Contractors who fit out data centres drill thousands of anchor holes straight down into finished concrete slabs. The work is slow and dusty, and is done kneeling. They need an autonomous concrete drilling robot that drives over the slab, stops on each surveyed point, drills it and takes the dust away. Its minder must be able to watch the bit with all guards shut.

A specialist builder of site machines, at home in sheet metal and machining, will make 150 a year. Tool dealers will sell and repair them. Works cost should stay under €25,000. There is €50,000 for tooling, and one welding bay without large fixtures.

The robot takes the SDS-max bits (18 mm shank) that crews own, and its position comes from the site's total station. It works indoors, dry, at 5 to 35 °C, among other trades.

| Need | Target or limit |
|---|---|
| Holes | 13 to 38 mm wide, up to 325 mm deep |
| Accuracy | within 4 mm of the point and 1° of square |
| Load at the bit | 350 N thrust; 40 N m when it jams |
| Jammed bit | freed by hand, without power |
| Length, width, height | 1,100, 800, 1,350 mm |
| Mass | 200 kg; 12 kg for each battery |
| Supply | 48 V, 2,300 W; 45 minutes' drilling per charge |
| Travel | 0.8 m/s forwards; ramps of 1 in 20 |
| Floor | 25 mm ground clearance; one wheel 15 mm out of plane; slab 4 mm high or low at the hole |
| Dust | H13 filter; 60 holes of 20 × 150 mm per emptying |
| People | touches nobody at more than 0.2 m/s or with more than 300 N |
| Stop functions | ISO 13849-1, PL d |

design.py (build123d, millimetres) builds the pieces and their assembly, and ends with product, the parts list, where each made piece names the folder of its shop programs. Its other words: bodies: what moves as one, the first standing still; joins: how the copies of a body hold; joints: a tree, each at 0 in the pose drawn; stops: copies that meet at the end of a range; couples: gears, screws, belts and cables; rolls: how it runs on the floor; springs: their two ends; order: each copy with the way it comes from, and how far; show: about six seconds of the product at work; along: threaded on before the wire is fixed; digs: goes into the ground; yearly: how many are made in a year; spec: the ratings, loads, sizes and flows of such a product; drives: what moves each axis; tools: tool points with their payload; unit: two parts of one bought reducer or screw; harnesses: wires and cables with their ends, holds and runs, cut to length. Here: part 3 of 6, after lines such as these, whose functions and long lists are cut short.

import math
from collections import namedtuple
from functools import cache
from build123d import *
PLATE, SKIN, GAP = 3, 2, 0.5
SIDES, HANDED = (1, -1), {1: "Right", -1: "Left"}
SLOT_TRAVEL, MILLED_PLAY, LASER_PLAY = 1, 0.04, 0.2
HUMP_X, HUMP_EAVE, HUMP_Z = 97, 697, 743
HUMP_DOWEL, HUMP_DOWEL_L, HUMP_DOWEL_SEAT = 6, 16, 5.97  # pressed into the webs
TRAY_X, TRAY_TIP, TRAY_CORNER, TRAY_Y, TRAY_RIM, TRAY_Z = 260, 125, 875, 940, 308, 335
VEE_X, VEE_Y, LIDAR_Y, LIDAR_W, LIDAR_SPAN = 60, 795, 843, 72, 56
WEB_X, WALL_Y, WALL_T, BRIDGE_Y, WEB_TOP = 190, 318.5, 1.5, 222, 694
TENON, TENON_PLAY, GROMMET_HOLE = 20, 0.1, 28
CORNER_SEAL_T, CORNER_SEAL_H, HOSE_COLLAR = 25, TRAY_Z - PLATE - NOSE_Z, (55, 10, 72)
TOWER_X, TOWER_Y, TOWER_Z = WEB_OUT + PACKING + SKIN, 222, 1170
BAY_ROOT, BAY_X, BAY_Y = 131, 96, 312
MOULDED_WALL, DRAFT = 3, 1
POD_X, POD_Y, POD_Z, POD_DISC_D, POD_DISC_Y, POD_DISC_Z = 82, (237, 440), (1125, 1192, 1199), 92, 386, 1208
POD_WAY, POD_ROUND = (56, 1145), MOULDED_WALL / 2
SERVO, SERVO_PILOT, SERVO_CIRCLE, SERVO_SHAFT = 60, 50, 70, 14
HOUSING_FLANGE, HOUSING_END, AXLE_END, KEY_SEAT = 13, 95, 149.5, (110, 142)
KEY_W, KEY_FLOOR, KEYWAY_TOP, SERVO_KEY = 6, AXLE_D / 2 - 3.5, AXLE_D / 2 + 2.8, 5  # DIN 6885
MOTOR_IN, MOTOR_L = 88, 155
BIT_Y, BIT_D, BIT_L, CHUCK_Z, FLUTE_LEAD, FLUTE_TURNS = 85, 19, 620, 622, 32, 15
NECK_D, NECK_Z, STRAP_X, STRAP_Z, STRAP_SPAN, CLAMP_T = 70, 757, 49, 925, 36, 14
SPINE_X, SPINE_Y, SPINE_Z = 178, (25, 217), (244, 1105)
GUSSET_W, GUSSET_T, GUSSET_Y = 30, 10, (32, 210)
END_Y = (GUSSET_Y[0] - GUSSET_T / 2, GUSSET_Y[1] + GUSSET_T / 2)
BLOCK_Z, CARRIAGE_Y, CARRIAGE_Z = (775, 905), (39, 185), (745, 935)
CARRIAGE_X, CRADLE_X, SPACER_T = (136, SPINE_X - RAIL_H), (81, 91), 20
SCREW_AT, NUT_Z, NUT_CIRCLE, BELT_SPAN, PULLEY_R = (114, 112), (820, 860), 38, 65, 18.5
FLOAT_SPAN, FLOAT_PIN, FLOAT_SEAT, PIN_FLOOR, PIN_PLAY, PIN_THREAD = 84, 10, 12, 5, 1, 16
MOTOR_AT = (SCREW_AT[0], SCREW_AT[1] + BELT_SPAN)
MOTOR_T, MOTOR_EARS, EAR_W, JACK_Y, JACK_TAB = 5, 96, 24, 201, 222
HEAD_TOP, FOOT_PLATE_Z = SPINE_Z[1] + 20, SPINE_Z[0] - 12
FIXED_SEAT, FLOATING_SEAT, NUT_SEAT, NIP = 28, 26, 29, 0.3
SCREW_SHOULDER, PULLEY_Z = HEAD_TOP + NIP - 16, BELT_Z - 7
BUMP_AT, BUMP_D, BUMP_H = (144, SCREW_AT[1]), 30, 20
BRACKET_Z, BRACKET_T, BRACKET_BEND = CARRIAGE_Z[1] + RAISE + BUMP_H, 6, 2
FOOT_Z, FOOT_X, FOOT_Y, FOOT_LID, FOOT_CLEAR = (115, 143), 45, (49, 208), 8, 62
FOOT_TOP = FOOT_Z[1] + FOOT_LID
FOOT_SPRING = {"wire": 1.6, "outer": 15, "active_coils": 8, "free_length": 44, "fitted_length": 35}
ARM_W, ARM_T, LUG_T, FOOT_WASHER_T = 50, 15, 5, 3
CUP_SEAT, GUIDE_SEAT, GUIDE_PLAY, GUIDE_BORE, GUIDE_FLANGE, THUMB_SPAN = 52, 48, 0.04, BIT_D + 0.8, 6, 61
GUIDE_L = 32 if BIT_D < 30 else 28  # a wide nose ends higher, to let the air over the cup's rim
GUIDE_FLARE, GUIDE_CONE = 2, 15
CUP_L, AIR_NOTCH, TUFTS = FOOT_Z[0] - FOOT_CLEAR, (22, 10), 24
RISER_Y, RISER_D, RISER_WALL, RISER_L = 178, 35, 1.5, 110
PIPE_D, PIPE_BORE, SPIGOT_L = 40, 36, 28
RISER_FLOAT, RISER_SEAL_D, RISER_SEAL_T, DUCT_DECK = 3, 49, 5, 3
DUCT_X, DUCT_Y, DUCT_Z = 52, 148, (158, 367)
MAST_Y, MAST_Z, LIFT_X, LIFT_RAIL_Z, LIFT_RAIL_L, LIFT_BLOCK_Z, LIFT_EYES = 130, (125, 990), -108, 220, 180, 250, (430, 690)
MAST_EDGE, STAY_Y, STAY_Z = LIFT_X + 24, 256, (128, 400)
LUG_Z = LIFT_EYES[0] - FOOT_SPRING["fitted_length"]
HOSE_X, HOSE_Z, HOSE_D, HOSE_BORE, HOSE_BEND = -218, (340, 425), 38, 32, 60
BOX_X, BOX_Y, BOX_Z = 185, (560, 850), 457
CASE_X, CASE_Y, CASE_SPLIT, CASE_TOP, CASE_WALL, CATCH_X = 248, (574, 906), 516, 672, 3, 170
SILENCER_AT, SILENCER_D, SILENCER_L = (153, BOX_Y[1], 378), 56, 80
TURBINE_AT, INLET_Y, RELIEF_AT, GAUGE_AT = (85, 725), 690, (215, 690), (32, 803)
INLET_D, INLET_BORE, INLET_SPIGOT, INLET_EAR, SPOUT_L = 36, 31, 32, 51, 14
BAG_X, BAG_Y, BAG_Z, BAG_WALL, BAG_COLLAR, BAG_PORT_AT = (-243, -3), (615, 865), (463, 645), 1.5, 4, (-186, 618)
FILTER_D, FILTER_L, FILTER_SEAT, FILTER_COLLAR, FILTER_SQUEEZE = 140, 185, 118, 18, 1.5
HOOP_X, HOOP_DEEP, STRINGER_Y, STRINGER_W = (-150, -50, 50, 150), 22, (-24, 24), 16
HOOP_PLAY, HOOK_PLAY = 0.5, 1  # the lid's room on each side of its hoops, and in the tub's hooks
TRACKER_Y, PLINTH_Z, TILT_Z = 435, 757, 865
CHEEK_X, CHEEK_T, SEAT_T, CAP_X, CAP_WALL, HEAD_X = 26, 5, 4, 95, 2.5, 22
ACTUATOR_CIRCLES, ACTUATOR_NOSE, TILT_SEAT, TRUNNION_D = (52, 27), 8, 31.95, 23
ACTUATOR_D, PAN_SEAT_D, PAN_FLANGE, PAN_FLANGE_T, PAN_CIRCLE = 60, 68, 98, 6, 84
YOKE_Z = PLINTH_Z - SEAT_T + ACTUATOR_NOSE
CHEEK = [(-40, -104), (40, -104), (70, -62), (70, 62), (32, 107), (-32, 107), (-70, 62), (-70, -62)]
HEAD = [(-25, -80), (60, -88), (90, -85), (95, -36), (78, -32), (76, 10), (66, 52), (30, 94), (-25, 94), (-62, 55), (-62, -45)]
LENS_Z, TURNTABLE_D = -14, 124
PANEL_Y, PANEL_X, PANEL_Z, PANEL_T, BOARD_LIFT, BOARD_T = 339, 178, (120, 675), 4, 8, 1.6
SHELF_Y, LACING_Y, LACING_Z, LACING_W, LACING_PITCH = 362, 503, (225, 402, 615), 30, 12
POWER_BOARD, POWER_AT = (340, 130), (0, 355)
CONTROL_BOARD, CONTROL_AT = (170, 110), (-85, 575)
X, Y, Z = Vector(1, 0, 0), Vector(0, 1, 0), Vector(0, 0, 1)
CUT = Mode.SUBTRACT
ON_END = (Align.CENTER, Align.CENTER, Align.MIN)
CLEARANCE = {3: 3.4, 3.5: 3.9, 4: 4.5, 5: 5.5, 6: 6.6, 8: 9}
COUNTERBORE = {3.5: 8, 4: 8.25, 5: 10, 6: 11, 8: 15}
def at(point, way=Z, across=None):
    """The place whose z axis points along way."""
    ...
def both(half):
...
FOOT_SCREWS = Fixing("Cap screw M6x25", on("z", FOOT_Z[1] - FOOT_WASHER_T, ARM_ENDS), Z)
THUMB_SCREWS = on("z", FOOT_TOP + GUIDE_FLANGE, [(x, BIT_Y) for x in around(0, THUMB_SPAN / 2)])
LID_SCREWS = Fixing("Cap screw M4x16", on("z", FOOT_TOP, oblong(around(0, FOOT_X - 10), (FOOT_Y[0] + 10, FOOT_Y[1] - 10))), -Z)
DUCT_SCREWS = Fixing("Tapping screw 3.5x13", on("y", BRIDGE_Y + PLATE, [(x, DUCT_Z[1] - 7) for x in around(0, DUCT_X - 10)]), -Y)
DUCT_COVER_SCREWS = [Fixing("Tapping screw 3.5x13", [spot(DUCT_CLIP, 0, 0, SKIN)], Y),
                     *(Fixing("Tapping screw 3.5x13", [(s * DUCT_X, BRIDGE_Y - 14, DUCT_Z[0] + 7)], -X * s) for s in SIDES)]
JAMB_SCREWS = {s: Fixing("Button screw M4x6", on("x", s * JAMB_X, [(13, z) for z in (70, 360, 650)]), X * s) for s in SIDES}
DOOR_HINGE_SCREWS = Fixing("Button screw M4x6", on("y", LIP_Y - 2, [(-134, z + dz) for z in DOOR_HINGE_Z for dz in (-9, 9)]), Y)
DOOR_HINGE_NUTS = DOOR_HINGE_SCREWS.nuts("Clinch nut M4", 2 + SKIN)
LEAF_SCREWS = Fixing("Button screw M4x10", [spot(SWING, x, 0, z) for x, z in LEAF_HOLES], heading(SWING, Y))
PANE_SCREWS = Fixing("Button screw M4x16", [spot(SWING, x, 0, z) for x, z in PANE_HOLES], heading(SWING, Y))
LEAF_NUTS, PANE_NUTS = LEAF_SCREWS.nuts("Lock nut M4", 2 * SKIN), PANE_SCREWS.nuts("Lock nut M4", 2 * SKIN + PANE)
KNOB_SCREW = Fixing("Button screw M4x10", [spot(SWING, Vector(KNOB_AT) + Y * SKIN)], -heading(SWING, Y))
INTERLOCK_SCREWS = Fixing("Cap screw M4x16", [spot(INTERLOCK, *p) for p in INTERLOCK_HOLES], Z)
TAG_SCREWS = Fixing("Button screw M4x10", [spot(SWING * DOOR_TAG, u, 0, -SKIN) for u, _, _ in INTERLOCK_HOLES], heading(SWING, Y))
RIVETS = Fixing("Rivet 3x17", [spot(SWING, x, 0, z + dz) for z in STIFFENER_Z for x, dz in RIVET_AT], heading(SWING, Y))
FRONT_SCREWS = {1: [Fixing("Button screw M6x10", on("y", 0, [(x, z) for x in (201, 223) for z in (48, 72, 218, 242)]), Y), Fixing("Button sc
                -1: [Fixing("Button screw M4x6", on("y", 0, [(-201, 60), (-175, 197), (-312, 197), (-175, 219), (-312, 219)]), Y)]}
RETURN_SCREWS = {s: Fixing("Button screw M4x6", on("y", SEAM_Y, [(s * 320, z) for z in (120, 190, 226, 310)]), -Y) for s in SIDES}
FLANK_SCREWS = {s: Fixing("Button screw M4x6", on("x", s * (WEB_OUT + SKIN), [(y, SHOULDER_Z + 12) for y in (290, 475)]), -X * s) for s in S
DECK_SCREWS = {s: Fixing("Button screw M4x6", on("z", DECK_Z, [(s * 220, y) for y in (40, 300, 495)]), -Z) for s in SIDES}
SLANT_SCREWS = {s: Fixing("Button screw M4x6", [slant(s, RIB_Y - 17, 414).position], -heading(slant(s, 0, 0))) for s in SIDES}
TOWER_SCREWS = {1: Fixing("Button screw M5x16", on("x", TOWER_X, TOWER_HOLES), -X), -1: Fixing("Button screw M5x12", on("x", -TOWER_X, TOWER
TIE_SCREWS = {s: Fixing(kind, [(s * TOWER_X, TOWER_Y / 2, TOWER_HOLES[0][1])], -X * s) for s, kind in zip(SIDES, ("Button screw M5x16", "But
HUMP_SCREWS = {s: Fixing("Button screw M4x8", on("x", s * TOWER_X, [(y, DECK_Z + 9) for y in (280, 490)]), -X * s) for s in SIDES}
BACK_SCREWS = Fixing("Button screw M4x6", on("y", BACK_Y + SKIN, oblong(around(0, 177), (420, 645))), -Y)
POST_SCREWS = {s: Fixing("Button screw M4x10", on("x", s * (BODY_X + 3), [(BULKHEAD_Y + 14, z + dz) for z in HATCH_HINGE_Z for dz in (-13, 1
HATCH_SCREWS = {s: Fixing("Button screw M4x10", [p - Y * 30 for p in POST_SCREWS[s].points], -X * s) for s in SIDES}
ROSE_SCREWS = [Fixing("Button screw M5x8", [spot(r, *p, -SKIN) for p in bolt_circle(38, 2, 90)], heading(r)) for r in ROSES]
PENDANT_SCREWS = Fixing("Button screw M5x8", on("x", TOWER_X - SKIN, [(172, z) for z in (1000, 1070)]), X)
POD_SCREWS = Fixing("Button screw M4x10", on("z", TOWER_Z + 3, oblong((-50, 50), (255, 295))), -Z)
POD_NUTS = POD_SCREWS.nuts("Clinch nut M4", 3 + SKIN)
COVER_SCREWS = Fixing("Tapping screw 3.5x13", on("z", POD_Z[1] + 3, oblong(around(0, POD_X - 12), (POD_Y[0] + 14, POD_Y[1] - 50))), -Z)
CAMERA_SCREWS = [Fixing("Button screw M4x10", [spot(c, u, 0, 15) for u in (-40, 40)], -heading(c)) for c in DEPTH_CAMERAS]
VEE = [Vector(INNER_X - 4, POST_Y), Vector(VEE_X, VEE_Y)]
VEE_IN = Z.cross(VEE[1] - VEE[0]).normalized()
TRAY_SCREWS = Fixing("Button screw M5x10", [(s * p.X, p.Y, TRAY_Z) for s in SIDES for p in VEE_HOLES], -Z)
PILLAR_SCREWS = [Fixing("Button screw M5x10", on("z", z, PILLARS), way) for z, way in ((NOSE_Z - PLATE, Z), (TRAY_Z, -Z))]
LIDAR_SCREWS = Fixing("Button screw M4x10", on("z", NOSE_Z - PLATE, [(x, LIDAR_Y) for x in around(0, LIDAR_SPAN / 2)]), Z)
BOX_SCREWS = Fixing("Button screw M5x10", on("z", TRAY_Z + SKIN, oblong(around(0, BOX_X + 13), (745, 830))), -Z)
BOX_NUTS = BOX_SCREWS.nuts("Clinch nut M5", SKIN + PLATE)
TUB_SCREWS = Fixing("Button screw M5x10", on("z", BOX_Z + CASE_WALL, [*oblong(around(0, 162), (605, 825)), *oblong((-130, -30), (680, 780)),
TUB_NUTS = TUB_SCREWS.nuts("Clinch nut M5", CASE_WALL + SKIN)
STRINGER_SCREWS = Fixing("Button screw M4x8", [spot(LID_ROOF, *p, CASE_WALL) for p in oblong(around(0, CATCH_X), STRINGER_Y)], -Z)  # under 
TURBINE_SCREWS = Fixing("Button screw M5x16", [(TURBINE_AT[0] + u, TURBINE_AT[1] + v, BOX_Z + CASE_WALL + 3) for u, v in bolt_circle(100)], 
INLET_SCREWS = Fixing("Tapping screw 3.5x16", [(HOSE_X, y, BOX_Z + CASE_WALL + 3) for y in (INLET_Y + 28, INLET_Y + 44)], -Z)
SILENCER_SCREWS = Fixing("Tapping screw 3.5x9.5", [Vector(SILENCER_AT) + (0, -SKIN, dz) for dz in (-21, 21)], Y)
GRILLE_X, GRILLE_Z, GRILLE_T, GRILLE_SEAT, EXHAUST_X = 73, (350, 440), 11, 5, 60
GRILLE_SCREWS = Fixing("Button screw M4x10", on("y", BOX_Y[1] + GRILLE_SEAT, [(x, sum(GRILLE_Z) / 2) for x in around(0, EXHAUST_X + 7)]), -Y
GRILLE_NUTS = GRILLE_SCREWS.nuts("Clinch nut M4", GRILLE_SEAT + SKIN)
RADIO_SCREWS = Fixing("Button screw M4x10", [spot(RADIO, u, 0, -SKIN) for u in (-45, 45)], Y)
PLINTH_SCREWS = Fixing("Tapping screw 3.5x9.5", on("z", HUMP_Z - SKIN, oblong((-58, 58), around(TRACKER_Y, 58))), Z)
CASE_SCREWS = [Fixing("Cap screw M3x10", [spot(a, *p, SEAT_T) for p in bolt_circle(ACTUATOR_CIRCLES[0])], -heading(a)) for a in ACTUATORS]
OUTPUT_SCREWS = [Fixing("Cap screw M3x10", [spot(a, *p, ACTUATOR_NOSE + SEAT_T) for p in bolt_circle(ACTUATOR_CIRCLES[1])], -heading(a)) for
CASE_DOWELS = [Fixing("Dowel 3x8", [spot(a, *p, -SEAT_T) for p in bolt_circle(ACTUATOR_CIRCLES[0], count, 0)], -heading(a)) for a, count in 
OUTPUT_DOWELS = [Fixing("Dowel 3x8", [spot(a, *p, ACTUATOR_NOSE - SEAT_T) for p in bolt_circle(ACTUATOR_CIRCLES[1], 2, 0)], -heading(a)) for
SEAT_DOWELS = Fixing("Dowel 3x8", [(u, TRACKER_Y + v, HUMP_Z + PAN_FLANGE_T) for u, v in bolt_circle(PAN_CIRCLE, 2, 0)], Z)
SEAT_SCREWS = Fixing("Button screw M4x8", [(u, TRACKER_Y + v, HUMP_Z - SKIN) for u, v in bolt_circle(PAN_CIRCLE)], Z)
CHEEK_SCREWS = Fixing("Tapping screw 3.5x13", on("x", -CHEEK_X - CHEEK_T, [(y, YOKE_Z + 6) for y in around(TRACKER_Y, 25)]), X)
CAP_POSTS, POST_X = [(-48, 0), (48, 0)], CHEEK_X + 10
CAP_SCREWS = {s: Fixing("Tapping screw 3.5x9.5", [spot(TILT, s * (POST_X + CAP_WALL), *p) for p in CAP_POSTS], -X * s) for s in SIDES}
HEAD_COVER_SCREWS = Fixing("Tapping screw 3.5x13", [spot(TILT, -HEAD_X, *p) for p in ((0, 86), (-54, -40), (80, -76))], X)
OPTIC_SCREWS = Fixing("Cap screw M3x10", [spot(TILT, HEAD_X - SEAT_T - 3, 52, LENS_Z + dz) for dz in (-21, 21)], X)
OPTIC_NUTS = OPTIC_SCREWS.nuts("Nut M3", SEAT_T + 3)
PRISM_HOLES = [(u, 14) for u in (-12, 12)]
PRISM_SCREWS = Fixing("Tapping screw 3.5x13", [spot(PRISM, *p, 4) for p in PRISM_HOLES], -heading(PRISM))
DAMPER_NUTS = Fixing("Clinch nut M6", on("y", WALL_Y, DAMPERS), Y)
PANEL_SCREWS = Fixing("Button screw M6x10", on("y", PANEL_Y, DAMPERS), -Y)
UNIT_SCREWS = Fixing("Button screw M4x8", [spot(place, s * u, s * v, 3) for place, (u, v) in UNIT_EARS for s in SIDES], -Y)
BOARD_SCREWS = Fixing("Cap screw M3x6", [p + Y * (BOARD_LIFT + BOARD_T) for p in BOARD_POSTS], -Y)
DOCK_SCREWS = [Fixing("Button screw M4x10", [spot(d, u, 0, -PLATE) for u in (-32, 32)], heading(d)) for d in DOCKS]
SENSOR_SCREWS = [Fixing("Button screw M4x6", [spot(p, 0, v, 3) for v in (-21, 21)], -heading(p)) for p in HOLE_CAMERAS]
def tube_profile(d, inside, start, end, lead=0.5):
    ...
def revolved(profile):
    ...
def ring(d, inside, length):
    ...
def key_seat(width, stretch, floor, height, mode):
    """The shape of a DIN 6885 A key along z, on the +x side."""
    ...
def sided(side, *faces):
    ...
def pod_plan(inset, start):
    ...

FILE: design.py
def make_pod():
    """A stepped tub that sits on the tower's roof and hangs down behind it. Its inside corners are rounded; the one in the step begins at the roof's edge."""
    wall, depth = MOULDED_WALL, TOWER_Z - POD_Z[0]
    with BuildPart() as part:
        for inset, mode in ((0, Mode.ADD), (wall, CUT)):
            with BuildPart(mode=mode) as form:
                y, z = BAY_Y + POD_ROUND + inset, TOWER_Z + inset
                drafted("z", pod_plan(inset, POD_Y[0]), POD_Z[1], POD_Z[0] + inset, r=6 - inset)
                prism("x", [(0, z), (y, z), (y + depth * math.tan(math.radians(DRAFT)), z - depth), (0, z - depth)], -POD_X, POD_X, CUT)
                fillet(inside_corners(form.part), POD_ROUND + inset)
        fillet(inside_corners(part.part), POD_ROUND)
        posts = [(Vector(p.X, p.Y, POD_Z[1]), POD_Z[1] - (TOWER_Z if p.Y < BAY_Y else POD_Z[0])) for p in COVER_SCREWS.points]
        for top, height in posts:
            drafted_boss([top], -Z, 8.5, height - 1)
        fillet(inside_corners(part.part), POD_ROUND / 2)
        for top, height in posts:
            drafted_boss([top - Z * 14], -Z, 5, height, CUT)
        prism("y", oblong((-58, 58), around(POD_Z[0] + 15, 9)), POD_Y[1] - 5, POD_Y[1], CUT, r=6)
        bore(on("y", BAY_Y, [POD_WAY]), Y, 22, 6)
        clear(POD_SCREWS, CAMERA_SCREWS[1])
        pilot(COVER_SCREWS)
    return part.part


def make_top_cover():
    with BuildPart() as part:
        prism("z", pod_plan(0, POD_Y[0]), *POD_Z[1:])
        chamfer(part.edges().group_by(Axis.Z)[-1], 5)
        boss([(0, POD_DISC_Y, POD_Z[2])], Z, POD_DISC_D, POD_DISC_Z - POD_Z[2])
        fillet(part.edges().group_by(Axis.Z)[-1], 6)
        block(around(0, POD_X - 20), (POD_Y[0] + 12, POD_Y[1] - 8), (POD_Z[1], POD_Z[2] - 3), CUT, r=6)
        bore([(0, POD_DISC_Y, POD_Z[1])], Z, POD_DISC_D - 10, POD_DISC_Z - POD_Z[1] - 3)
        clear(COVER_SCREWS, sunk=12)
    return part.part


# ---------------------------------------------------------------- Feed

def make_spine():
    with BuildPart() as part:
        block((SPINE_X, WEB_X), SPINE_Y, SPINE_Z)
        for zs in ((335, 455), (505, 625), (700, 810), (845, 965)):
            prism("x", oblong(around(SCREW_AT[1], 28), zs), SPINE_X, WEB_X, CUT, r=12)
        clear(GUSSET_SCREWS, sunk=6)
        ream(SPINE_DOWELS, RAIL_DOWELS, HEAD_DOWELS, FOOT_DOWELS)
        tap(SPINE_SCREWS, RAIL_SCREWS, HEAD_SCREWS, FOOT_PLATE_SCREWS, STOP_SCREWS)
        tap(TOWER_SCREWS[1], TIE_SCREWS[1], past=5)
    return part.part


def make_gusset():
    with BuildPart() as part:
        block((-GUSSET_W, 0), around(0, GUSSET_T / 2), SPINE_Z)
        thread([(0, 0, z) for z in GUSSET_HOLES], -X, 5, 16)
        for z, s in zip(SPINE_Z, SIDES):
            thread([(BRACE_HOLES[0][0] - SPINE_X, 0, z)], Z * s, 5, 20)
        thread([(p.X - SPINE_X, -GUSSET_T / 2, p.Z) for p in LIMIT_SCREWS.points], Y, 4, GUSSET_T)
    return part.part


def make_head_plate():
    """Holds the screw's fixed pair of 7001 bearings; they stand proud by NIP, so that the retainer clamps their outer rings.
    Its fork carries the motor plate on both sides of the motor."""
    with BuildPart() as part:
        inner, step = SCREW_AT[0] - 28, MOTOR_AT[1] - SERVO / 2 - 5
        ear, left = SPINE_X - GUSSET_W, MOTOR_AT[0] - (MOTOR_EARS + EAR_W) / 2
        prong = [(2 * MOTOR_AT[0] - ear, step), (2 * MOTOR_AT[0] - ear, JACK_Y), (left, JACK_Y), (left, step - 12), (inner, step - 52)]
        prism("z", [(inner, END_Y[0]), (WEB_X - GAP, END_Y[0]), (WEB_X - GAP, SPINE_Y[1]), (ear, SPINE_Y[1]), (ear, step), *prong], SPINE_Z[1], HEAD_TOP, r=7)
        bore([(*SCREW_AT, SCREW_SHOULDER)], Z, FIXED_SEAT, 16)
        bore([(*SCREW_AT, HEAD_TOP)], -Z, 23, 20)
        clear(HEAD_SCREWS, HEAD_BRACES)
        ream_and_slot(HEAD_DOWELS, past=12)
        tap(RETAINER_SCREWS, TENSION_SCREWS)
    return part.part


def make_foot_plate():
    """The screw's 6000 bearing floats 1 each way in its bore."""
    with BuildPart() as part:
        block((SCREW_AT[0] - 22, WEB_X), END_Y, (FOOT_PLATE_Z, SPINE_Z[0]), r=7)
        bore([(*SCREW_AT, FLOATING_Z - 1)], Z, FLOATING_SEAT, 12)
        bore([(*SCREW_AT, FOOT_PLATE_Z)], Z, 22, 12)
        thread([(*BUMP_AT, FOOT_PLATE_Z)], Z, 8, 12)
        thread([(p.X, p.Y, FOOT_PLATE_Z) for p in INTERLOCK_SCREWS.points], Z, 4, 12)
        clear(FOOT_PLATE_SCREWS, FOOT_BRACES)
        ream_and_slot(FOOT_DOWELS, past=4)
    return part.part


def make_bearing_retainer():
    with BuildPart() as part:
        boss([(*SCREW_AT, HEAD_TOP + NIP)], Z, 52, PLATE)
        bore([(*SCREW_AT, HEAD_TOP + NIP)], Z, 24, PLATE)
        clear(RETAINER_SCREWS)
    return part.part

def make_motor_plate():
    """A jack screw in its tab tensions the belt against the head plate; four screws then clamp it through its slots."""
    (x, y), top = MOTOR_AT, HEAD_TOP + MOTOR_T
    (left, right), flange = around(x, (MOTOR_EARS + EAR_W) / 2), SERVO / 2 + 3
    plan = [(left, y - EAR_W), (x - flange, y - flange), (x + flange, y - flange), (right, y - EAR_W), (right, y + EAR_W), (x + flange, y + EAR_W), (x + flange, y + flange),
            (left + EAR_W, y + flange), (left + EAR_W, JACK_TAB), (left, JACK_TAB)]
    with BuildPart() as part:
        folded(MOTOR_T, -Z, on("z", top, plan), on("y", JACK_TAB, oblong((left, left + EAR_W), (top - 28, top))))
        bore([(*MOTOR_AT, HEAD_TOP)], Z, SERVO_PILOT + 0.3, MOTOR_T)
        clear(MOTOR_SCREWS)
        tap(JACK_SCREW)
        with BuildSketch(Plane.XY.offset(HEAD_TOP)):
            with Locations(*((p.X, p.Y) for p in TENSION_SCREWS.points)):
                SlotOverall(10, CLEARANCE[5], rotation=90)
        extrude(amount=MOTOR_T, mode=CUT)
    return part.part


def make_stop_bracket():
    """Stops the feed's full force."""
    with BuildPart() as part:
        z, ys = BRACKET_Z, around(SCREW_AT[1], 32)
        folded(BRACKET_T, Z, wall("y", (BUMP_AT[0] - BUMP_D / 2, z), (SPINE_X, z), *ys), wall("y", (SPINE_X, z), (SPINE_X, z + 54), *ys), bend=BRACKET_BEND)
        thread([(*BUMP_AT, z)], Z, 8, BRACKET_T)
        clear(STOP_SCREWS)
    return part.part


def make_carriage():
    with BuildPart() as part:
        prism("x", oblong(CARRIAGE_Y, CARRIAGE_Z), *CARRIAGE_X, r=7)
        clear(CARRIAGE_SCREWS, sunk=6)
        tap(CRADLE_SCREWS)
        ream_and_slot(CARRIAGE_DOWELS, past=4)
    return part.part


def make_cradle_spacer():
    """About the ball screw. Two of them make cradle and carriage one stiff box, and hold the nut block's pins between them."""
    with BuildPart() as part:
        xs, top = (CRADLE_X[1] - SCREW_AT[0], CARRIAGE_X[0] - SCREW_AT[0]), SPACER_T / 2
        block(xs, [y - SCREW_AT[1] for y in CARRIAGE_Y], (-top, top), r=2)
        bore([(0, 0, top)], -Z, 20, SPACER_T)
        bore(on("z", top, bolt_circle(NUT_CIRCLE)), -Z, CLEARANCE[5], SPACER_T)
        for z, d in ((PIN_FLOOR - top, FLOAT_PIN), (-top, CLEARANCE[5])):
            bore(on("z", z, bolt_circle(FLOAT_SPAN, 2, 90)), Z, d, SPACER_T)
        bore([(xs[0], v, 0) for v in SPACER_BOLTS], X, CLEARANCE[8], xs[1] - xs[0])
        for x, s in zip(xs, SIDES):
            bore([(x, v, 0) for v in SPACER_PINS], X * s, CRADLE_DOWELS.d, 10)
    return part.part


def make_nut_block():
    """Slides on two pins between four preloaded isolators, which keep the blows out of the ball nut; 350 N moves it 1."""
    with BuildPart() as part:
        block(around(SCREW_AT[0], 20), around(SCREW_AT[1], FLOAT_SPAN / 2 + 14), NUT_Z, r=12)
        bore([(*SCREW_AT, NUT_Z[0])], Z, NUT_SEAT, NUT_Z[1] - NUT_Z[0])
        with Locations(*FLOAT_PINS):
            Hole(FLOAT_SEAT / 2)
        tap(NUT_SCREWS)
    return part.part


def make_cradle():
    """Bolted and dowelled to the carriage, so that the rails guide the hammer."""
    with BuildPart() as part:
        prism("x", oblong(CARRIAGE_Y, CARRIAGE_Z), *CRADLE_X, r=12)
        prism("x", oblong(around(SCREW_AT[1], 30), (800, 885)), *CRADLE_X, CUT, r=12)
        clear(CRADLE_SCREWS, SADDLE_SCREWS, STRAP_SCREWS)
        ream_and_slot(CRADLE_DOWELS)
    return part.part


NECK_LUG = NECK_D / 2 + 21


def make_neck_saddle():
    with BuildPart() as part:
        outline = [(-NECK_LUG, 1), (CRADLE_X[0], 1), (CRADLE_X[0], 53), (-20, 53), (-NECK_LUG, 22)]
        prism("z", [(x, BIT_Y + y) for x, y in outline], *around(NECK_Z, CLAMP_T / 2), r=2)
        bore([(0, BIT_Y, NECK_Z - CLAMP_T)], Z, NECK_D, 2 * CLAMP_T)
        tap(SADDLE_SCREWS, NECK_SCREWS)
    return part.part


def make_neck_cap():
    with BuildPart() as part:
        with BuildSketch(Plane((0, BIT_Y, NECK_Z - CLAMP_T / 2))) as section:
            Circle(NECK_D / 2 + 7)
            Rectangle(2 * NECK_LUG, 24)
            fillet([v for v in section.vertices() if abs(v.X) < NECK_LUG - 1], 3.5)
            Circle(NECK_D / 2, mode=CUT)
            with Locations((0, -1)):
                Rectangle(3 * NECK_LUG, NECK_D, align=(Align.CENTER, Align.MIN), mode=CUT)
        extrude(amount=CLAMP_T)
        clear(NECK_SCREWS)
    return part.part


def make_hammer_strap():
    """Reaches round the gear case to its side-handle thread and takes the drilling torque."""
    with BuildPart() as part:
        outline = [(-STRAP_X, 4), (-STRAP_X, -54), (STRAP_X, -54), (STRAP_X, 28), (40.2, 28), (40.2, -45.5), (-40, -45.5), (-40, 4)]
        prism("z", [(x, BIT_Y + y) for x, y in outline], *around(STRAP_Z, CLAMP_T / 2), r=4.2)
        clear(HAMMER_SCREW)
        tap(STRAP_SCREWS)
    return part.part


def make_strap_boss():
    length = CRADLE_X[0] - STRAP_X
    with BuildPart() as part:
        turned([(10, 0), (35, 0), (36, 1), (36, 10), (32, 12), (32, length - 3), (29, length), (10, length)])
        bore(on("z", 0, bolt_circle(STRAP_SPAN, 2, 0)), Z, CLEARANCE[6], length)
    return part.part


# ---------------------------------------------------------------- Dust foot and extractor

def make_mast():
    """Carries the foot's rail and actuator."""
    with BuildPart() as part:
        back, left, right = MAST_Y + PLATE, -168, LIFT_X + 10
        folded(PLATE, -Y, wall("z", (MAST_EDGE, back), (-WEB_X, back), *MAST_Z), wall("z", (-WEB_X, back), (-WEB_X, MAST_Y - 28), *MAST_Z))
        for low, high in ((745, 850), (870, 970)):
            for half in ([(left, low), (right - 8, low), (left, high - 12)], [(right, high), (left + 8, high), (right, low + 12)]):
                prism("y", half, MAST_Y, back, CUT, r=4)
        for zs in ((170, 380), (440, 545)):
            prism("y", oblong((left, LIFT_X - 26), zs), MAST_Y, back, CUT, r=8)
        clear(LIFT_SCREWS, LIFT_RAIL_SCREWS)
        tap(STAY_SCREWS, TIE_SCREWS[-1])
        clinch(MAST_NUTS)
    return part.part


def make_foot_arm():
    with BuildPart() as part:
        block(around(LIFT_X, ARM_W / 2), (ARM_Y - ARM_T, ARM_Y), (FOOT_TOP, LUG_Z - LUG_T))
        clear(ARM_SCREWS)
        tap(LUG_SCREWS, FOOT_SCREWS)
    return part.part


def make_spring_lug():
    """Hangs on the head of the rod's shoulder screw; the rod pushes it down through the spring."""
    with BuildPart() as part:
        block(around(LIFT_X, ARM_W / 2), (ARM_Y - ARM_T - 2, LIFT.position.Y + 11), (LUG_Z - LUG_T, LUG_Z), r=4)
        bore([(LIFT_X, LIFT.position.Y, LUG_Z)], -Z, 8.5, LUG_T)
        clear(LUG_SCREWS)
    return part.part


def make_foot_spring():
    return ring(FOOT_SPRING["outer"], FOOT_SPRING["outer"] - 2 * FOOT_SPRING["wire"], FOOT_SPRING["fitted_length"])


def make_foot_block():
    """A channel leads the dust from the bit to the riser."""
    with BuildPart() as part:
        block(around(0, FOOT_X), FOOT_Y, FOOT_Z, r=14)
        with BuildSketch(Plane((0, (BIT_Y + RISER_Y - 4) / 2, FOOT_Z[0] + 8))):
            SlotCenterToCenter(RISER_Y - 4 - BIT_Y, CUP_SEAT + 4, rotation=90)
        extrude(amount=FOOT_Z[1] - FOOT_Z[0], mode=CUT)
        bore([(0, BIT_Y, FOOT_Z[0])], Z, CUP_SEAT, 8)
        tap(LID_SCREWS)
    return part.part


def make_foot_lid():
    """Its ear shifts 2 each way under the arm: the foot is centred on the bit before the two screws are tightened."""
    with BuildPart() as part:
        ear, (near, far) = LIFT_X - ARM_W / 2 - 4, (ARM_Y - 32, ARM_Y + 9)
        prism("z", [*oblong(around(0, FOOT_X), FOOT_Y), (-FOOT_X, far), (ear, far), (ear, near + 10), (-FOOT_X - 30, FOOT_Y[0])][1:], FOOT_Z[1], FOOT_TOP, r=14)
        bore([(0, BIT_Y, FOOT_Z[1])], Z, GUIDE_SEAT, FOOT_LID)
        bore([(0, RISER_Y, FOOT_Z[1])], Z, RISER_D + 0.1, FOOT_LID)
        bore(on("z", FOOT_Z[1], ARM_ENDS), Z, FOOT_SCREWS.d + 4, FOOT_LID)
        clear(LID_SCREWS)
        thread(THUMB_SCREWS, -Z, 4, GUIDE_FLANGE + FOOT_LID)
    return part.part


def make_guide_bush(stock=0):
    """A hardened slip bush for each size of bit, 13 to 38 mm, about as long as one lead of the flutes; stock is left for grinding.
    Its bore passes the largest head, which the cone in its nose gathers from 2 off centre; the shank stays above it at full depth.
    Two thumb screws clamp its flange. With them out it lifts, and the bit tilts out past the chuck"""
    r, seat, nose = GUIDE_BORE / 2 - stock, (GUIDE_SEAT - GUIDE_PLAY) / 2 + stock, GUIDE_FLANGE - GUIDE_L
    mouth, wall = GUIDE_BORE / 2 + 1.5, GUIDE_BORE / 2 + 4
    root = min(wall + 3, GUIDE_SEAT / 2 - 0.6)
    cone = (GUIDE_FLARE + stock) / math.tan(math.radians(GUIDE_CONE))
    with BuildPart() as part:
        turned([(r, nose + cone), (GUIDE_BORE / 2 + GUIDE_FLARE, nose), (wall, nose), (wall, -FOOT_LID - 3), (root, -FOOT_LID),
                (seat - stock - 0.5, -FOOT_LID), (seat, 1 + 2 * stock - FOOT_LID), (seat, 0),
                (36, 0), (36, GUIDE_FLANGE - 0.5), (35.5, GUIDE_FLANGE), (mouth, GUIDE_FLANGE), (r, GUIDE_FLANGE - mouth + r)])
        bore(on("z", 0, bolt_circle(THUMB_SPAN, 2, 0)), Z, CLEARANCE[4], GUIDE_FLANGE)
    return part.part


def make_dust_cup(notched=True):
    """Stands on the slab on four feet. The 880 mm2 between them let 30 l/s sweep the hole's mouth for about 1 kPa.
    The brush ring's lip sits in its groove. Its bore widens upward, so that the largest bit tilts 5 degrees."""
    seat, wide, (width, height) = CUP_SEAT / 2 + 0.04, GUIDE_SEAT / 2, AIR_NOTCH
    with BuildPart() as part:
        turned([(20.5, -CUP_L), (22.5, -CUP_L), (22.5, -39), (21.7, -39), (21.7, -37), (22.5, -37), (22.5, -34), (27, -6), (29, -4), (29, 0),
                (seat, 0), (seat, 7), (seat - 0.5, 8), (wide, 8), (wide, -8), (20.5, -34)])
        if notched:
            with Locations(*(Pos(0, 0, -CUP_L) * Rot(0, 0, turn) for turn in (0, 90))):
                Box(CUP_SEAT, width, height, align=ON_END, mode=CUT)
    return part.part


def make_riser():
    return ring(RISER_D, RISER_D - 2 * RISER_WALL, RISER_L)


def make_riser_seal():
    """Slides on the riser and floats with it in the duct's slot; the vacuum lifts it against the slot's roof"""
    return revolved(tube_profile(RISER_SEAL_D, RISER_D + GAP, 0, RISER_SEAL_T))


def make_dust_duct():
    """An elbow that keeps 30 l/s at 23 m/s or more, so that no dust settles. Its two decks carry the cover.
    The riser has RISER_FLOAT all round in its wide foot, so the bit alone sets where the dust foot stands"""
    wide, reach, slot = RISER_D / 2 + RISER_FLOAT, RISER_L - 10, RISER_SEAL_D / 2 + RISER_FLOAT
    side, front = DUCT_X - SKIN, DUCT_Y + SKIN
    run = [(0, RISER_Y, DUCT_Z[0]), (0, RISER_Y, HOSE_Z[0]), (10 - side, RISER_Y, HOSE_Z[0])]
    with BuildPart() as part:
        for zs in ((DUCT_Z[0], DUCT_Z[0] + DUCT_DECK), (DUCT_Z[1] - DUCT_DECK, DUCT_Z[1])):
            block((-side, side), (front, BRIDGE_Y), zs, r=3)
        block((-1.5, 1.5), (front, BRIDGE_Y - 10), DUCT_Z)
        block((-5, 5), (front, front + 14), (DUCT_Z[1] - 18, DUCT_Z[1]))
        for screws, grip in ((DUCT_SCREWS, PLATE), (DUCT_COVER_SCREWS[1], SKIN), (DUCT_COVER_SCREWS[2], SKIN)):
            boss([p + screws.way * grip for p in screws.points], screws.way, 10, 15)
        piped(run, 24, PIPE_D)
        floor = RISER_SEAL.position.Z
        block(around(0, slot + 3), (front, RISER_Y + slot + 3), (floor, floor + RISER_SEAL_T + 4))
        add(Pos(run[0]) * revolved([(0, 0), (wide + 2, 0), (wide + 2, reach), (PIPE_D / 2 - 1, reach + 14), (0, reach + 14)]))
        piped(run, 24, PIPE_BORE, mode=CUT)
        add(Pos(run[0]) * revolved([(0, 0), (wide, 0), (wide, reach), (PIPE_BORE / 2 - 1, reach + 14), (0, reach + 14)]), mode=CUT)
        block(around(0, slot), (front, RISER_Y + slot), (floor, floor + RISER_SEAL_T + GAP), CUT)
        end = SPIGOT_L + SKIN + 10
        add(at(run[-1], -X) * revolved([(PIPE_BORE / 2, 0), (PIPE_D / 2, 0), (HOSE_BORE / 2, 9), (HOSE_BORE / 2, end), (HOSE_BORE / 2 - 2, end), (HOSE_BORE / 2 - 2, 9)]))
        pilot(DUCT_SCREWS, *DUCT_COVER_SCREWS)
    return part.part


def make_duct_cover():
    with BuildPart() as part:
        folded(SKIN, Y, on("y", DUCT_Y, oblong(around(0, DUCT_X), DUCT_Z)), *(wall("z", (s * DUCT_X, DUCT_Y), (s * DUCT_X, BRIDGE_Y - 1), *DUCT_Z) for s in SIDES))
        prism("x", oblong((RISER_Y - 17, BRIDGE_Y + 20), around(HOSE_Z[0], 17)), -DUCT_X, SKIN - DUCT_X, CUT, r=16)
        clear(*DUCT_COVER_SCREWS)
    return part.part


def make_duct_clip():
    with BuildPart() as part:
        block((-11, 11), (-13, 13), (0, SKIN), r=2)
        Hole(CLEARANCE[3.5] / 2)
    return part.part


CUFF_Y = 570


def make_inlet():
    with BuildPart() as part:
        with Locations(at((HOSE_X, CUFF_Y, HOSE_Z[1]), Y)):
            Cone(HOSE_D / 2 - 1, 21, INLET_Y - CUFF_Y, align=ON_END)
        boss([(HOSE_X, CUFF_Y, HOSE_Z[1])], -Y, HOSE_BORE, 25)
        boss([(HOSE_X, INLET_Y, HOSE_Z[1] - 24)], Z, 46, BOX_Z - HOSE_Z[1] + 24)
        boss([(HOSE_X, INLET_Y, BOX_Z)], Z, INLET_D, INLET_SPIGOT)
        block(around(HOSE_X, 8), (INLET_Y, INLET_Y + INLET_EAR), (BOX_Z - 14, BOX_Z), r=4)
        bore([(HOSE_X, INLET_Y, HOSE_Z[1])], -Y, HOSE_BORE - 4, 200)
        bore([(HOSE_X, INLET_Y, HOSE_Z[1] - 18)], Z, INLET_BORE, 100)
        pilot(INLET_SCREWS)
    return part.part


def make_standpipe():
    """Bedded over the inlet's spigot, it fills the bag from the top: 7 l lie below its mouth. The bag's collar sits behind its bead"""
    foot, r, inside = Vector(HOSE_X, INLET_Y, BOX_Z + CASE_WALL), INLET_D / 2, INLET_BORE / 2
    run = [foot, (HOSE_X, INLET_Y, BAG_PORT_AT[1]), BAG_PORT.position]
    with BuildPart() as part:
        piped(run, 24, INLET_D)
        boss([foot], Z, INLET_D + 6, INLET_SPIGOT + 1)
        block(around(HOSE_X, 8), (INLET_Y, INLET_Y + INLET_EAR), (foot.Z, INLET_SCREWS.points[0].Z), r=4)
        piped(run, 24, INLET_BORE, mode=CUT)
        add(BAG_PORT * revolved([(inside, 0), (r, 0), (r, BAG_COLLAR), (r + 0.8, BAG_COLLAR + 1.5), (r + 0.8, BAG_COLLAR + 3), (r - 1, SPOUT_L), (inside, SPOUT_L)]))
        bore([foot], Z, INLET_D + GAP, INLET_SPIGOT - CASE_WALL + GAP)
        clear(INLET_SCREWS)
    return part.part


def make_silencer():
    """Part of the exhaust leaves through this expansion chamber."""
    root = Vector(SILENCER_AT)
    with BuildPart() as part:
        boss([root], Y, SILENCER_D, SILENCER_L)
        fillet(part.edges().sort_by(Axis.Y)[-1], 6)
        bore([root + Y * 12], Y, SILENCER_D - 7, SILENCER_L - 16)
        bore([root], Y, 28, 12)
        bore([root + (u, SILENCER_L, v) for u, v in [(0, 0), *bolt_circle(28, 6)]], -Y, 10, 5)
        pilot(SILENCER_SCREWS)
    return part.part


def make_turbine_box():
    with BuildPart() as part:
        ends = [wall("x", (y, BOX_Z), (y, TRAY_Z + 0.3), *around(0, BOX_X - SKIN - GAP)) for y in BOX_Y]
        side = [wall("y", (BOX_X, BOX_Z), (BOX_X, TRAY_Z + SKIN), *BOX_Y), wall("y", (BOX_X, TRAY_Z + SKIN), (BOX_X + 23, TRAY_Z + SKIN), 725, BOX_Y[1])]
        folded(SKIN, -Z, on("z", BOX_Z, oblong(around(0, BOX_X), BOX_Y)), *ends, *sided(1, *side), *sided(-1, *side))
        bore([(*TURBINE_AT, BOX_Z)], -Z, 50, SKIN)
        prism("y", oblong(around(0, EXHAUST_X), (GRILLE_Z[0] + 6, GRILLE_Z[1] - 6)), BOX_Y[1] - SKIN, BOX_Y[1], CUT, r=4)
        clear(BOX_SCREWS, TURBINE_SCREWS, SILENCER_SCREWS)
        bore([SILENCER_AT], -Y, 28, SKIN)
        bore([GAUGE.position], Z, 10.5, SKIN)
        for s in SIDES:
            bore(on("x", s * BOX_X, [(y, z) for y in (670, 710) for z in (385, 410, 435)]), -X * s, 7, SKIN)
        clinch(TUB_NUTS, GRILLE_NUTS)
    return part.part


def make_filter_seat():
    """The turbine's screws clamp it to the tub's floor; the filter's collar pushes over it"""
    r = FILTER_SEAT / 2
    with BuildPart() as part:
        turned([(25, 0), (r, 0), (r, FILTER_COLLAR - 2), (r - 2, FILTER_COLLAR + 4), (r - 3, FILTER_COLLAR + 4), (r - 3, 3), (25, 3)])
        bore(on("z", 0, bolt_circle(100)), Z, CLEARANCE[5], 3)
    return part.part


def make_lid_hoop():
    """Hangs from the lid's roof and stands on the tub's floor. Four of them leave the lid 6 MPa at the relief valve's 12 kPa"""
    side, rim, floor = (CASE_Y[1] - CASE_Y[0]) / 2 - CASE_WALL, CASE_SPLIT + 2 - LID_ROOF.position.Z, BOX_Z + CASE_WALL - LID_ROOF.position.Z
    edge = side - HOOP_PLAY  # the vacuum draws the lid's walls in onto it
    with BuildPart() as part:
        prism("x", both([(side - 15, floor), (side - 15, rim), (edge, rim), (edge, -15), (edge - 15, 0)]), *around(0, PLATE / 2))
        prism("x", both([(side - 35, floor - 20), (side - 35, rim), (side - 18, -HOOP_DEEP)]), -PLATE, PLATE, CUT, r=15)
        for y in STRINGER_Y:
            block((-PLATE, PLATE), around(y, STRINGER_W / 2 + TENON_PLAY), (-PLATE, 0), CUT)
    return part.part


def make_lid_stringer():
    """Welded into the hoops' notches and screwed to the lid"""
    with BuildPart() as part:
        block(around(0, CATCH_X + 10), around(0, STRINGER_W / 2), (-PLATE, 0), r=3)
        thread([(s * CATCH_X, 0, 0) for s in SIDES], -Z, 4, PLATE)
    return part.part


def make_exhaust_grille():
    """The turbine's exhaust; its slats throw the air down, away from the optics.
    It comes off from outside, and a hand then reaches the plugs of the turbine and the vacuum sensor."""
    with BuildPart() as part:
        y = BOX_Y[1]
        prism("y", oblong(around(0, GRILLE_X), GRILLE_Z), y, y + GRILLE_T, r=4)
        for k in range(4):
            z = GRILLE_Z[0] + 9 + 20 * k
            prism("x", [(y, z + 3), (y + GRILLE_T, z), (y + GRILLE_T, z + 6), (y, z + 15)], *around(0, EXHAUST_X), CUT)
        clear(GRILLE_SCREWS, sunk=GRILLE_T)
    return part.part


# ---------------------------------------------------------------- Tracker

def tilted(outline, scale=1):
    return [(TRACKER_Y + y * scale, TILT_Z + z * scale) for y, z in outline]


def make_plinth():
    with BuildPart() as part:
        for inset, top, mode in ((0, PLINTH_Z, Mode.ADD), (MOULDED_WALL, PLINTH_Z - SEAT_T, CUT)):
            with BuildPart(mode=mode) as form:
                drafted("z", oblong(around(0, 75 - inset), (BAY_Y + 8 + inset, TRACKER_Y + 75 - inset)), HUMP_Z, top, r=12 - inset)
                chamfer(form.edges().group_by(Axis.Z)[-1], 4 - inset / 2)
        drafted_boss([(p.X, p.Y, HUMP_Z) for p in PLINTH_SCREWS.points], Z, 8, PLINTH_Z - HUMP_Z - 1)
        drafted_boss([(0, TRACKER_Y, PLINTH_Z)], -Z, PAN_SEAT_D + 2, SEAT_T, CUT)
        pilot(PLINTH_SCREWS)
    return part.part


PAN_TOP = Z * (PLINTH_Z - HUMP_Z)
PAN_SLOT = PAN_TOP + X * (ACTUATOR_CIRCLES[0] / 2)


def make_pan_seat():
    """Pilots the pan actuator and carries it on the hump; the plinth only covers it"""
    pilot_r, top = ACTUATOR_D / 2, PAN_TOP.Z
    with BuildPart() as part:
        turned([(pilot_r + 0.5, 0), (PAN_FLANGE / 2, 0), (PAN_FLANGE / 2, PAN_FLANGE_T), (PAN_SEAT_D / 2, PAN_FLANGE_T), (PAN_SEAT_D / 2, top), (19, top),
                (19, top - SEAT_T), (pilot_r, top - SEAT_T), (pilot_r, 0.5)])
        bore(on("z", top, bolt_circle(ACTUATOR_CIRCLES[0])), -Z, CLEARANCE[3], SEAT_T)
        bore(on("z", top, bolt_circle(PAN_CIRCLE, 2, 0)), -Z, SEAT_DOWELS.d, top)
        dowel_slot(PAN_SLOT, -Z, PAN_TOP, CASE_DOWELS[0].d + MILLED_PLAY, SEAT_T)
        thread(on("z", 0, bolt_circle(PAN_CIRCLE)), Z, SEAT_SCREWS.d, PAN_FLANGE_T)
    return part.part


def cheek(side):
    prism("x", tilted(CHEEK), side * CHEEK_X, side * (CHEEK_X + CHEEK_T))
    boss(on("x", side * CHEEK_X, tilted(CAP_POSTS)), X * side, 12, POST_X - CHEEK_X)
    pilot(CAP_SCREWS[side])
    bore([(side * CHEEK_X, TRACKER_Y, YOKE_Z + 13)], X * side, 16, CHEEK_T)


def make_yoke():
    with BuildPart() as part:
        block(around(0, CHEEK_X), around(TRACKER_Y, 30), (YOKE_Z - GAP, YOKE_Z + 10.5))
        block(around(0, CHEEK_X), around(TRACKER_Y, 20), (YOKE_Z + SEAT_T, TILT_Z), CUT)
        cheek(1)
        boss([(0, TRACKER_Y, YOKE_Z - GAP)], -Z, TURNTABLE_D, 3 - GAP)
        bore([(0, TRACKER_Y, YOKE_Z)], -Z, ACTUATOR_CIRCLES[0] + 7, 3)
        bore([(0, TRACKER_Y, YOKE_Z)], Z, 16, SEAT_T)
        bore([(CHEEK_X, TRACKER_Y, TILT_Z)], X, 38, SEAT_T)
        bore([ACTUATORS[1].position], X, ACTUATOR_D + 0.6, CHEEK_T - SEAT_T)
        clear(OUTPUT_SCREWS[0], CASE_SCREWS[1])
        ream(OUTPUT_DOWELS[0], CASE_DOWELS[1])
        pilot(CHEEK_SCREWS)
    return part.part


def make_yoke_cheek():
    """The head's 6804 bearing is pressed into its bored seat, and slides off the trunnion with it."""
    with BuildPart() as part:
        cheek(-1)
        centre = [(-CHEEK_X, TRACKER_Y, TILT_Z)]
        boss(centre, -X, 42, 9)
        bore(centre, -X, TILT_SEAT, 7)
        bore(centre, -X, 28, 9)
        clear(CHEEK_SCREWS)
    return part.part


def make_yoke_cap():
    """A faceted shell about the tilt axis, with two screw wells that reach down to the yoke. Its inside corners are rounded by half the wall."""
    with BuildPart() as part:
        start = CHEEK_X + CHEEK_T
        drafted("x", CHEEK, start, CAP_X)
        prism("y", [(start, -104), (start + 18, -104), (CAP_X, -55), (CAP_X, 22), (start + 22, 107), (start, 107)], -80, 80, Mode.INTERSECT)
        prism("z", [(start, -70), (CAP_X - 14, -70), (CAP_X, -56), (CAP_X, 56), (CAP_X - 14, 70), (start, 70)], -110, 110, Mode.INTERSECT)
        offset(amount=-CAP_WALL, openings=part.faces().sort_by(Axis.X)[0], kind=Kind.INTERSECTION)
        fillet(inside_corners(part.part), CAP_WALL / 2)
        drafted_boss(on("x", POST_X, CAP_POSTS), X, 12, CAP_X - POST_X - 1)
        drafted_boss(on("x", POST_X + CAP_WALL, CAP_POSTS), X, COUNTERBORE[3.5], CAP_X - POST_X, CUT)
        bore(on("x", POST_X, CAP_POSTS), X, CLEARANCE[3.5], CAP_WALL)
    return part.part


def make_tracker_head():
    """Its camera keeps the prism turned to the site's total station, which measures where the robot stands; a test hole calibrates prism to bit."""
    with BuildPart() as part:
        prism("x", tilted(HEAD), 3 - HEAD_X, HEAD_X, r=3)
        prism("x", tilted(HEAD, 0.955), -HEAD_X, HEAD_X - SEAT_T, CUT, r=2)
        boss([p + X * 3 for p in HEAD_COVER_SCREWS.points], X, 10, 2 * HEAD_X - 4)
        boss([spot(TILT, 0, 75, LENS_Z)], Y, 28, 36)
        boss([spot(TILT, 0, 75, LENS_Z)], Y, 20, 58)
        bore([spot(TILT, 0, 66, LENS_Z)], Y, 16, 70)
        boss([spot(PRISM, *p, 0) for p in PRISM_HOLES], -heading(PRISM), 8, 12)
        bore([PRISM.position], -heading(PRISM), 22.5, 7)
        clear(OUTPUT_SCREWS[1], OPTIC_SCREWS)
        ream(OUTPUT_DOWELS[1])
        pilot(HEAD_COVER_SCREWS, PRISM_SCREWS)
    return part.part


def make_head_cover():
    with BuildPart() as part:
        prism("x", tilted(HEAD), -HEAD_X, 3 - HEAD_X, r=3)
        centre = [(-HEAD_X, TRACKER_Y, TILT_Z)]
        boss(centre, X, TRUNNION_D + 8, 6)
        bore(centre, X, TRUNNION_D + 0.3, 6)
        clear(HEAD_COVER_SCREWS)
    return part.part


def make_trunnion():
    """Bonded into the head's cover; its journal is a g6 slip fit in the 6804 bearing, and the camera's wires pass its bore"""
    r, journal, shoulder = TRUNNION_D / 2, 9.993, CHEEK_X - HEAD_X
    return revolved([(8, -8), (14, -8), (14, -6), (r, -6), (r, shoulder), (journal, shoulder), (journal, shoulder + 6.5), (journal - 0.5, shoulder + 7), (8, shoulder + 7),
                     (7, shoulder + 6), (7, -7)])


# ---------------------------------------------------------------- Electrics

def make_electrics_panel():
    with BuildPart() as part:
        folded(PANEL_T, Y, on("y", PANEL_Y - PANEL_T, oblong(around(0, PANEL_X), PANEL_Z)), on("z", PANEL_Z[1], oblong(around(0, PANEL_X), (PANEL_Y - PANEL_T, SHELF_Y + 15))))
        for (x, z), (w, h) in ((POWER_AT, POWER_BOARD), (CONTROL_AT, CONTROL_BOARD)):
            for s in SIDES:
                prism("y", oblong((x + s * 14, x + s * (w / 2 - 20)), around(z, h / 2 - 15)), PANEL_Y - PANEL_T, PANEL_Y, CUT, r=10)
        clear(PANEL_SCREWS)
        tap(UNIT_SCREWS)
        thread(BOARD_POSTS, -Y, 3, PANEL_T)
    return part.part

def bare_board(size):
    with BuildPart() as part:
        Box(*size, BOARD_T, align=ON_END)
        bore(on("z", 0, board_holes(size)), Z, 3.2, BOARD_T)
    return part.part


def make_power_board():
    return bare_board(POWER_BOARD)


def make_control_board():
    return bare_board(CONTROL_BOARD)


# ---------------------------------------------------------------- Standard parts

def hexagon(flats, start, end, mode=Mode.ADD):
    prism("z", bolt_circle(flats / math.cos(math.pi / 6), 6, 0), start, end, mode)


def make_fastener(kind):
    d, length = (float(n) for n in (kind.split()[-1].lstrip("M") + "x0").split("x")[:2])
    r, shank = d / 2, [(0, -length), (d / 2 - 0.5, -length), (d / 2, 0.5 - length), (d / 2, 0)]
    with BuildPart() as part:
        if kind.startswith("Cap"):  # ISO 4762
            head, key = {3: (5.5, 2.5), 4: (7, 3), 5: (8.5, 4), 6: (10, 5), 8: (13, 6)}[d]
            turned([*shank, (head / 2, 0), (head / 2, d), (0, d)])
            hexagon(key, r, d, CUT)
        elif kind.startswith("Button"):  # ISO 7380
            head, key = {4: (7.6, 2.5), 5: (9.5, 3), 6: (10.5, 4), 8: (14, 5)}[d]
            turned([*shank, (head / 2, 0), (head / 2, 0.15 * d), (0.27 * head, 0.55 * d), (0, 0.55 * d)])
            hexagon(key, 0.15 * d, d, CUT)
        elif kind.startswith("Tapping"):
            turned([(0, -length), (0.35, -length), (r, 2.8 - length), (r, 0), (3.3, 0), (3.3, 1.7), (2.2, 2.9), (0, 2.9)])
            hexagon(2.5, 1.2, 3, CUT)
        elif kind.startswith("Dowel"):  # ISO 2338
            turned([(0, 0), (0.8 * r, 0), (r, 0.2 * r), (r, length - 0.2 * r), (0.8 * r, length), (0, length)])
        elif kind.startswith("Rivet"):
            head = [(r, 0), (2.6, 0), (2.2, 0.9), (1.2, 1.6), (0, 1.8)]
            turned([*head, *((u, -length - v) for u, v in reversed(head))])
        elif kind.startswith("Clinch"):
            neck, body, height = CLINCH[d]
            turned([(r, -0.9), (neck / 2, -0.9), (neck / 2, 0), (body / 2, 0), (body / 2, height), (r, height)])
        else:
            flats, height = {3: (5.5, 2.4), 4: (7, 3.2), 5: (8, 4.7), 8: (13, 6.8)}[d]
            hexagon(flats, 0, height)
            if kind.startswith("Lock"):  # ISO 10511
                Cylinder(3.2, 5, align=ON_END)
            Hole(r)
    return part.part


def fasteners(kind):
    piece = make_fastener(kind)
    return [place * piece for place in Fixing.places[kind]]


def make_thin_nut(d, flats, height):
    with BuildPart() as part:
        hexagon(flats, 0, height)
        Hole(d / 2)
    return part.part


def make_standoff():
    with BuildPart() as part:
        hexagon(5.5, 0, BOARD_LIFT)
        boss([(0, 0, 0)], -Z, 3, 5)
        bore([(0, 0, BOARD_LIFT)], -Z, 3, 6)
    return part.part


def make_flanged_bush(inside, d, length, flange, t):
    return revolved([(inside / 2, -length), (d / 2, -length), (d / 2, 0), (flange / 2, 0), (flange / 2, t), (inside / 2, t)])


def make_circlip(d, inside, t):
    with BuildPart() as part:
        turned(oblong((inside / 2, d / 2), (0, t)))
        block((0, d), around(0, inside / 8), (0, t), CUT)
    return part.part


def make_buffer(d, height, stud):
    """A rubber-metal mount, with a stud below and a tapped hole above."""
    r = stud / 2
    return revolved([(0, -10), (r, -10), (r, 0), (d / 2, 0), (d / 2, height), (r, height), (r, height - 1.5 * stud), (0, height - 1.5 * stud)])


def make_pull_dowel():
    r, end = HUMP_DOWEL / 2, HUMP_DOWEL_L
    return revolved([(2, 0), (r, 0), (r, end - 1.2), (r - 0.3, end), (0, end), (0, 6), (2, 6)])  # ISO 8733


def make_thumb_screw():
    return revolved([(0, -12), (2, -12), (2, 0), (4, 0), (4, 6), (8, 6), (8, 9.5), (0, 9.5)])  # DIN 464


SHOULDER_L = LUG_T + FOOT_SPRING["fitted_length"]


def make_shoulder_screw():
    with BuildPart() as part:  # ISO 7379
        turned([(0, -SHOULDER_L - 11), (3, -SHOULDER_L - 11), (3, -SHOULDER_L), (3.99, -SHOULDER_L), (3.99, 0), (6.5, 0), (6.5, 5.5), (0, 5.5)])
        hexagon(4, 2, 6, CUT)
    return part.part


def make_cable_clip():
    with BuildPart() as part:
        block((0, CLIP_ARM + 6), (-6, 6), (0, CLIP_T))
        boss([(0, -7, CLIP_H)], Y, 2 * CLIP_H - 0.2, 14)
        bore([(0, -7, CLIP_H)], Y, CLIP_D, 14)
        bore([(CLIP_ARM, 0, 0)], Z, 5.3, CLIP_T)
    return part.part


def make_key():
    with BuildPart() as part:
        key_seat(KEY_W, KEY_SEAT, KEY_FLOOR, KEY_W, Mode.ADD)
    return part.part


def make_grommet(inside, t):
    r, barb, lip = (GROMMET_HOLE / 2 + out for out in (0, 1.5, 2.5))
    return revolved([(inside / 2, -2), (r, -2), (barb, -0.5), (barb, 0), (r, 0), (r, t), (lip, t), (lip, t + 2), (inside / 2, t + 2)])


def grommets(name):
    return copies(make_grommet(*GROMMETS[name]), [way.place for way in WAYS.values() if way.grommet == name])


def make_motor_collar():
    """Closes the nose deck round a gearmotor, and gives as the axle rocks"""
    with BuildPart() as part:
        block(around(0, SERVO / 2 + 24), around(0, SERVO / 2 + 16), (0, 15), r=20)
        prism("z", servo_square(), 0, 15, CUT, r=6)
    return part.part


def make_corner_seal():
    """Stands between bulkhead and vee wall under the tray's edge, and keeps dust from the electrics behind them; drawn squeezed"""
    start, way, xs = VEE[0] + VEE_IN * PLATE, VEE[1] - VEE[0], (TRAY_X - CORNER_SEAL_T, TRAY_X)
    plan = [*((x, IN_BULKHEAD[1]) for x in xs), *((x, start.Y + (x - start.X) * way.Y / way.X) for x in reversed(xs))]
    with BuildPart() as part:
        prism("z", plan, *around(0, CORNER_SEAL_H / 2))
    return part.part


# ---------------------------------------------------------------- Bought units

SERVO_DRIVE, SHUNT, CONTACTOR, CONVERTER, COMPUTER, RELAY = (34, 100, 70), (20, 100, 70), (46, 48, 58), (110, 64, 32), (130, 110, 52), (100, 22.5, 70)
CONTACTOR_STUDS = [(u, -8, CONTACTOR[2]) for u in (-13, 13)]

# Sockets, in their units' own coordinates
Socket = namedtuple("Socket", "kind point way row", defaults=(Z, X))
MOUTHS = {"XT30": (10.2, 5.2, 6), "XT60": (15.5, 8.2, 8), "USB-A": (13, 5.5, 12), "USB-C": (9, 3.5, 6.5), "RJ45": (12, 9, 13), "JST GH 4": (6.2, 4.2, 3), "JST PH 2": (5.8, 4.5, 4.5),
          **{f"Micro-Fit 2x{n}": (3 * n + 0.9, 6.9, 6) for n in (1, 2, 4, 8)}, "Mini-Fit 2x2": (9.6, 9.6, 9), "Mini-Fit 2x4": (18, 9.6, 9), "SB50": (35.5, 16, 15),
          "M8 4": (5.5, 7), "M12 4": (9, 9), "M12 8": (9, 9), "M17 8": (13, 10)}
WHEEL_SOCKET, FEED_SOCKET = Socket("M17 8", (MOTOR_L + 4, 0, -MOTOR_IN), X, Z), Socket("M17 8", (-SERVO / 2 - 4, 0, -100), -X, Z)
HAMMER_SOCKET, TURBINE_SOCKET = Socket("SB50", (-ADAPTER_X - CLIP_H, CLIP_Y - BIT_Y, 472), -Z, Y), Socket("XT60", (-45, 0, -85), -X, Y)
LIFT_SOCKET, LIMIT_SOCKET, DOOR_SOCKET = Socket("M8 4", (-42, 0, 133), -Z), Socket("M8 4", (14, 0, 12), X, Y), Socket("M8 4", (-13, 13, 9), Y)
AMBER_SOCKET, GREEN_SOCKET, SONAR_SOCKET = Socket("Micro-Fit 2x1", (0, 0, -10), -Z), Socket("JST PH 2", (0, 0, -12), -Z), Socket("M12 4", (0, 0, -32), -Z)
DROP_SOCKET, HOLE_SOCKET, DEPTH_SOCKET = Socket("M8 4", (0, 0, -24), -Z), Socket("USB-C", (14, 0, 22), X, Y), Socket("USB-C", (0, -13, 0), -Y)
LIDAR_SOCKETS, RADIO_SOCKET = [Socket("M12 8", (0, -LIDAR_W / 2, 18), -Y), Socket("M8 4", LIDAR_SUPPLY, -Z)], Socket("RJ45", (0, 0, 0), -Z)
GAUGE_SOCKET, RELAY_SOCKET = Socket("M8 4", (0, 0, 30)), Socket("Micro-Fit 2x8", (0, 0, RELAY[2]))
ACTUATOR_SOCKET, OPTIC_SOCKET = Socket("Micro-Fit 2x2", (0, 20, -36), -Z), Socket("JST GH 4", (-4, 38, LENS_Z), -Y)
DRIVE_SOCKETS = {name: Socket(kind, (0, v, SERVO_DRIVE[2])) for name, kind, v in (("supply", "XT30", 32), ("motor", "Mini-Fit 2x4", 0), ("bus", "Micro-Fit 2x4", -34))}
COIL_SOCKET = Socket("Micro-Fit 2x2", (0, 14, CONTACTOR[2]))
CONVERTER_SOCKETS = [Socket("XT30", (-25, -14, CONVERTER[2])), Socket("Mini-Fit 2x2", (40, 10, CONVERTER[2]))]
PORTS = {name: Socket(kind, (u, v, COMPUTER[2])) for name, kind, u, v in (
    ("left hole", "USB-A", 42, -35), ("right hole", "USB-A", 15, -35), ("lidar", "RJ45", -12, -35), ("nose", "USB-A", -39, -35),
    ("tracker", "JST GH 4", 40, -8), ("bus", "Micro-Fit 2x2", 50, 22), ("pod", "USB-A", 10, 25), ("radio", "RJ45", -20, 25))}


def sockets(*items):
    for socket in items:
        *size, depth = MOUTHS[socket.kind]
        with Locations(at(socket.point, -socket.way, socket.row)):
            if len(size) == 1:
                Cylinder(size[0] / 2, depth, align=ON_END, mode=CUT)
            else:
                Box(*size, depth, align=ON_END, mode=CUT)
            if min(size) > 7:
                Box(size[0] - 5, size[-1] - 5, depth, align=ON_END)


def servo_square():
    return oblong(around(0, SERVO / 2), around(0, SERVO / 2))


SHAFT_BURIED, SHAFT_COLLAR = 8, (20, 5)


def shaft_seat():
    bore([(0, 0, -SHAFT_BURIED)], Z, SERVO_SHAFT + 0.1, 14)
    bore([(0, 0, -SHAFT_BURIED)], Z, *(size + 0.1 for size in SHAFT_COLLAR))
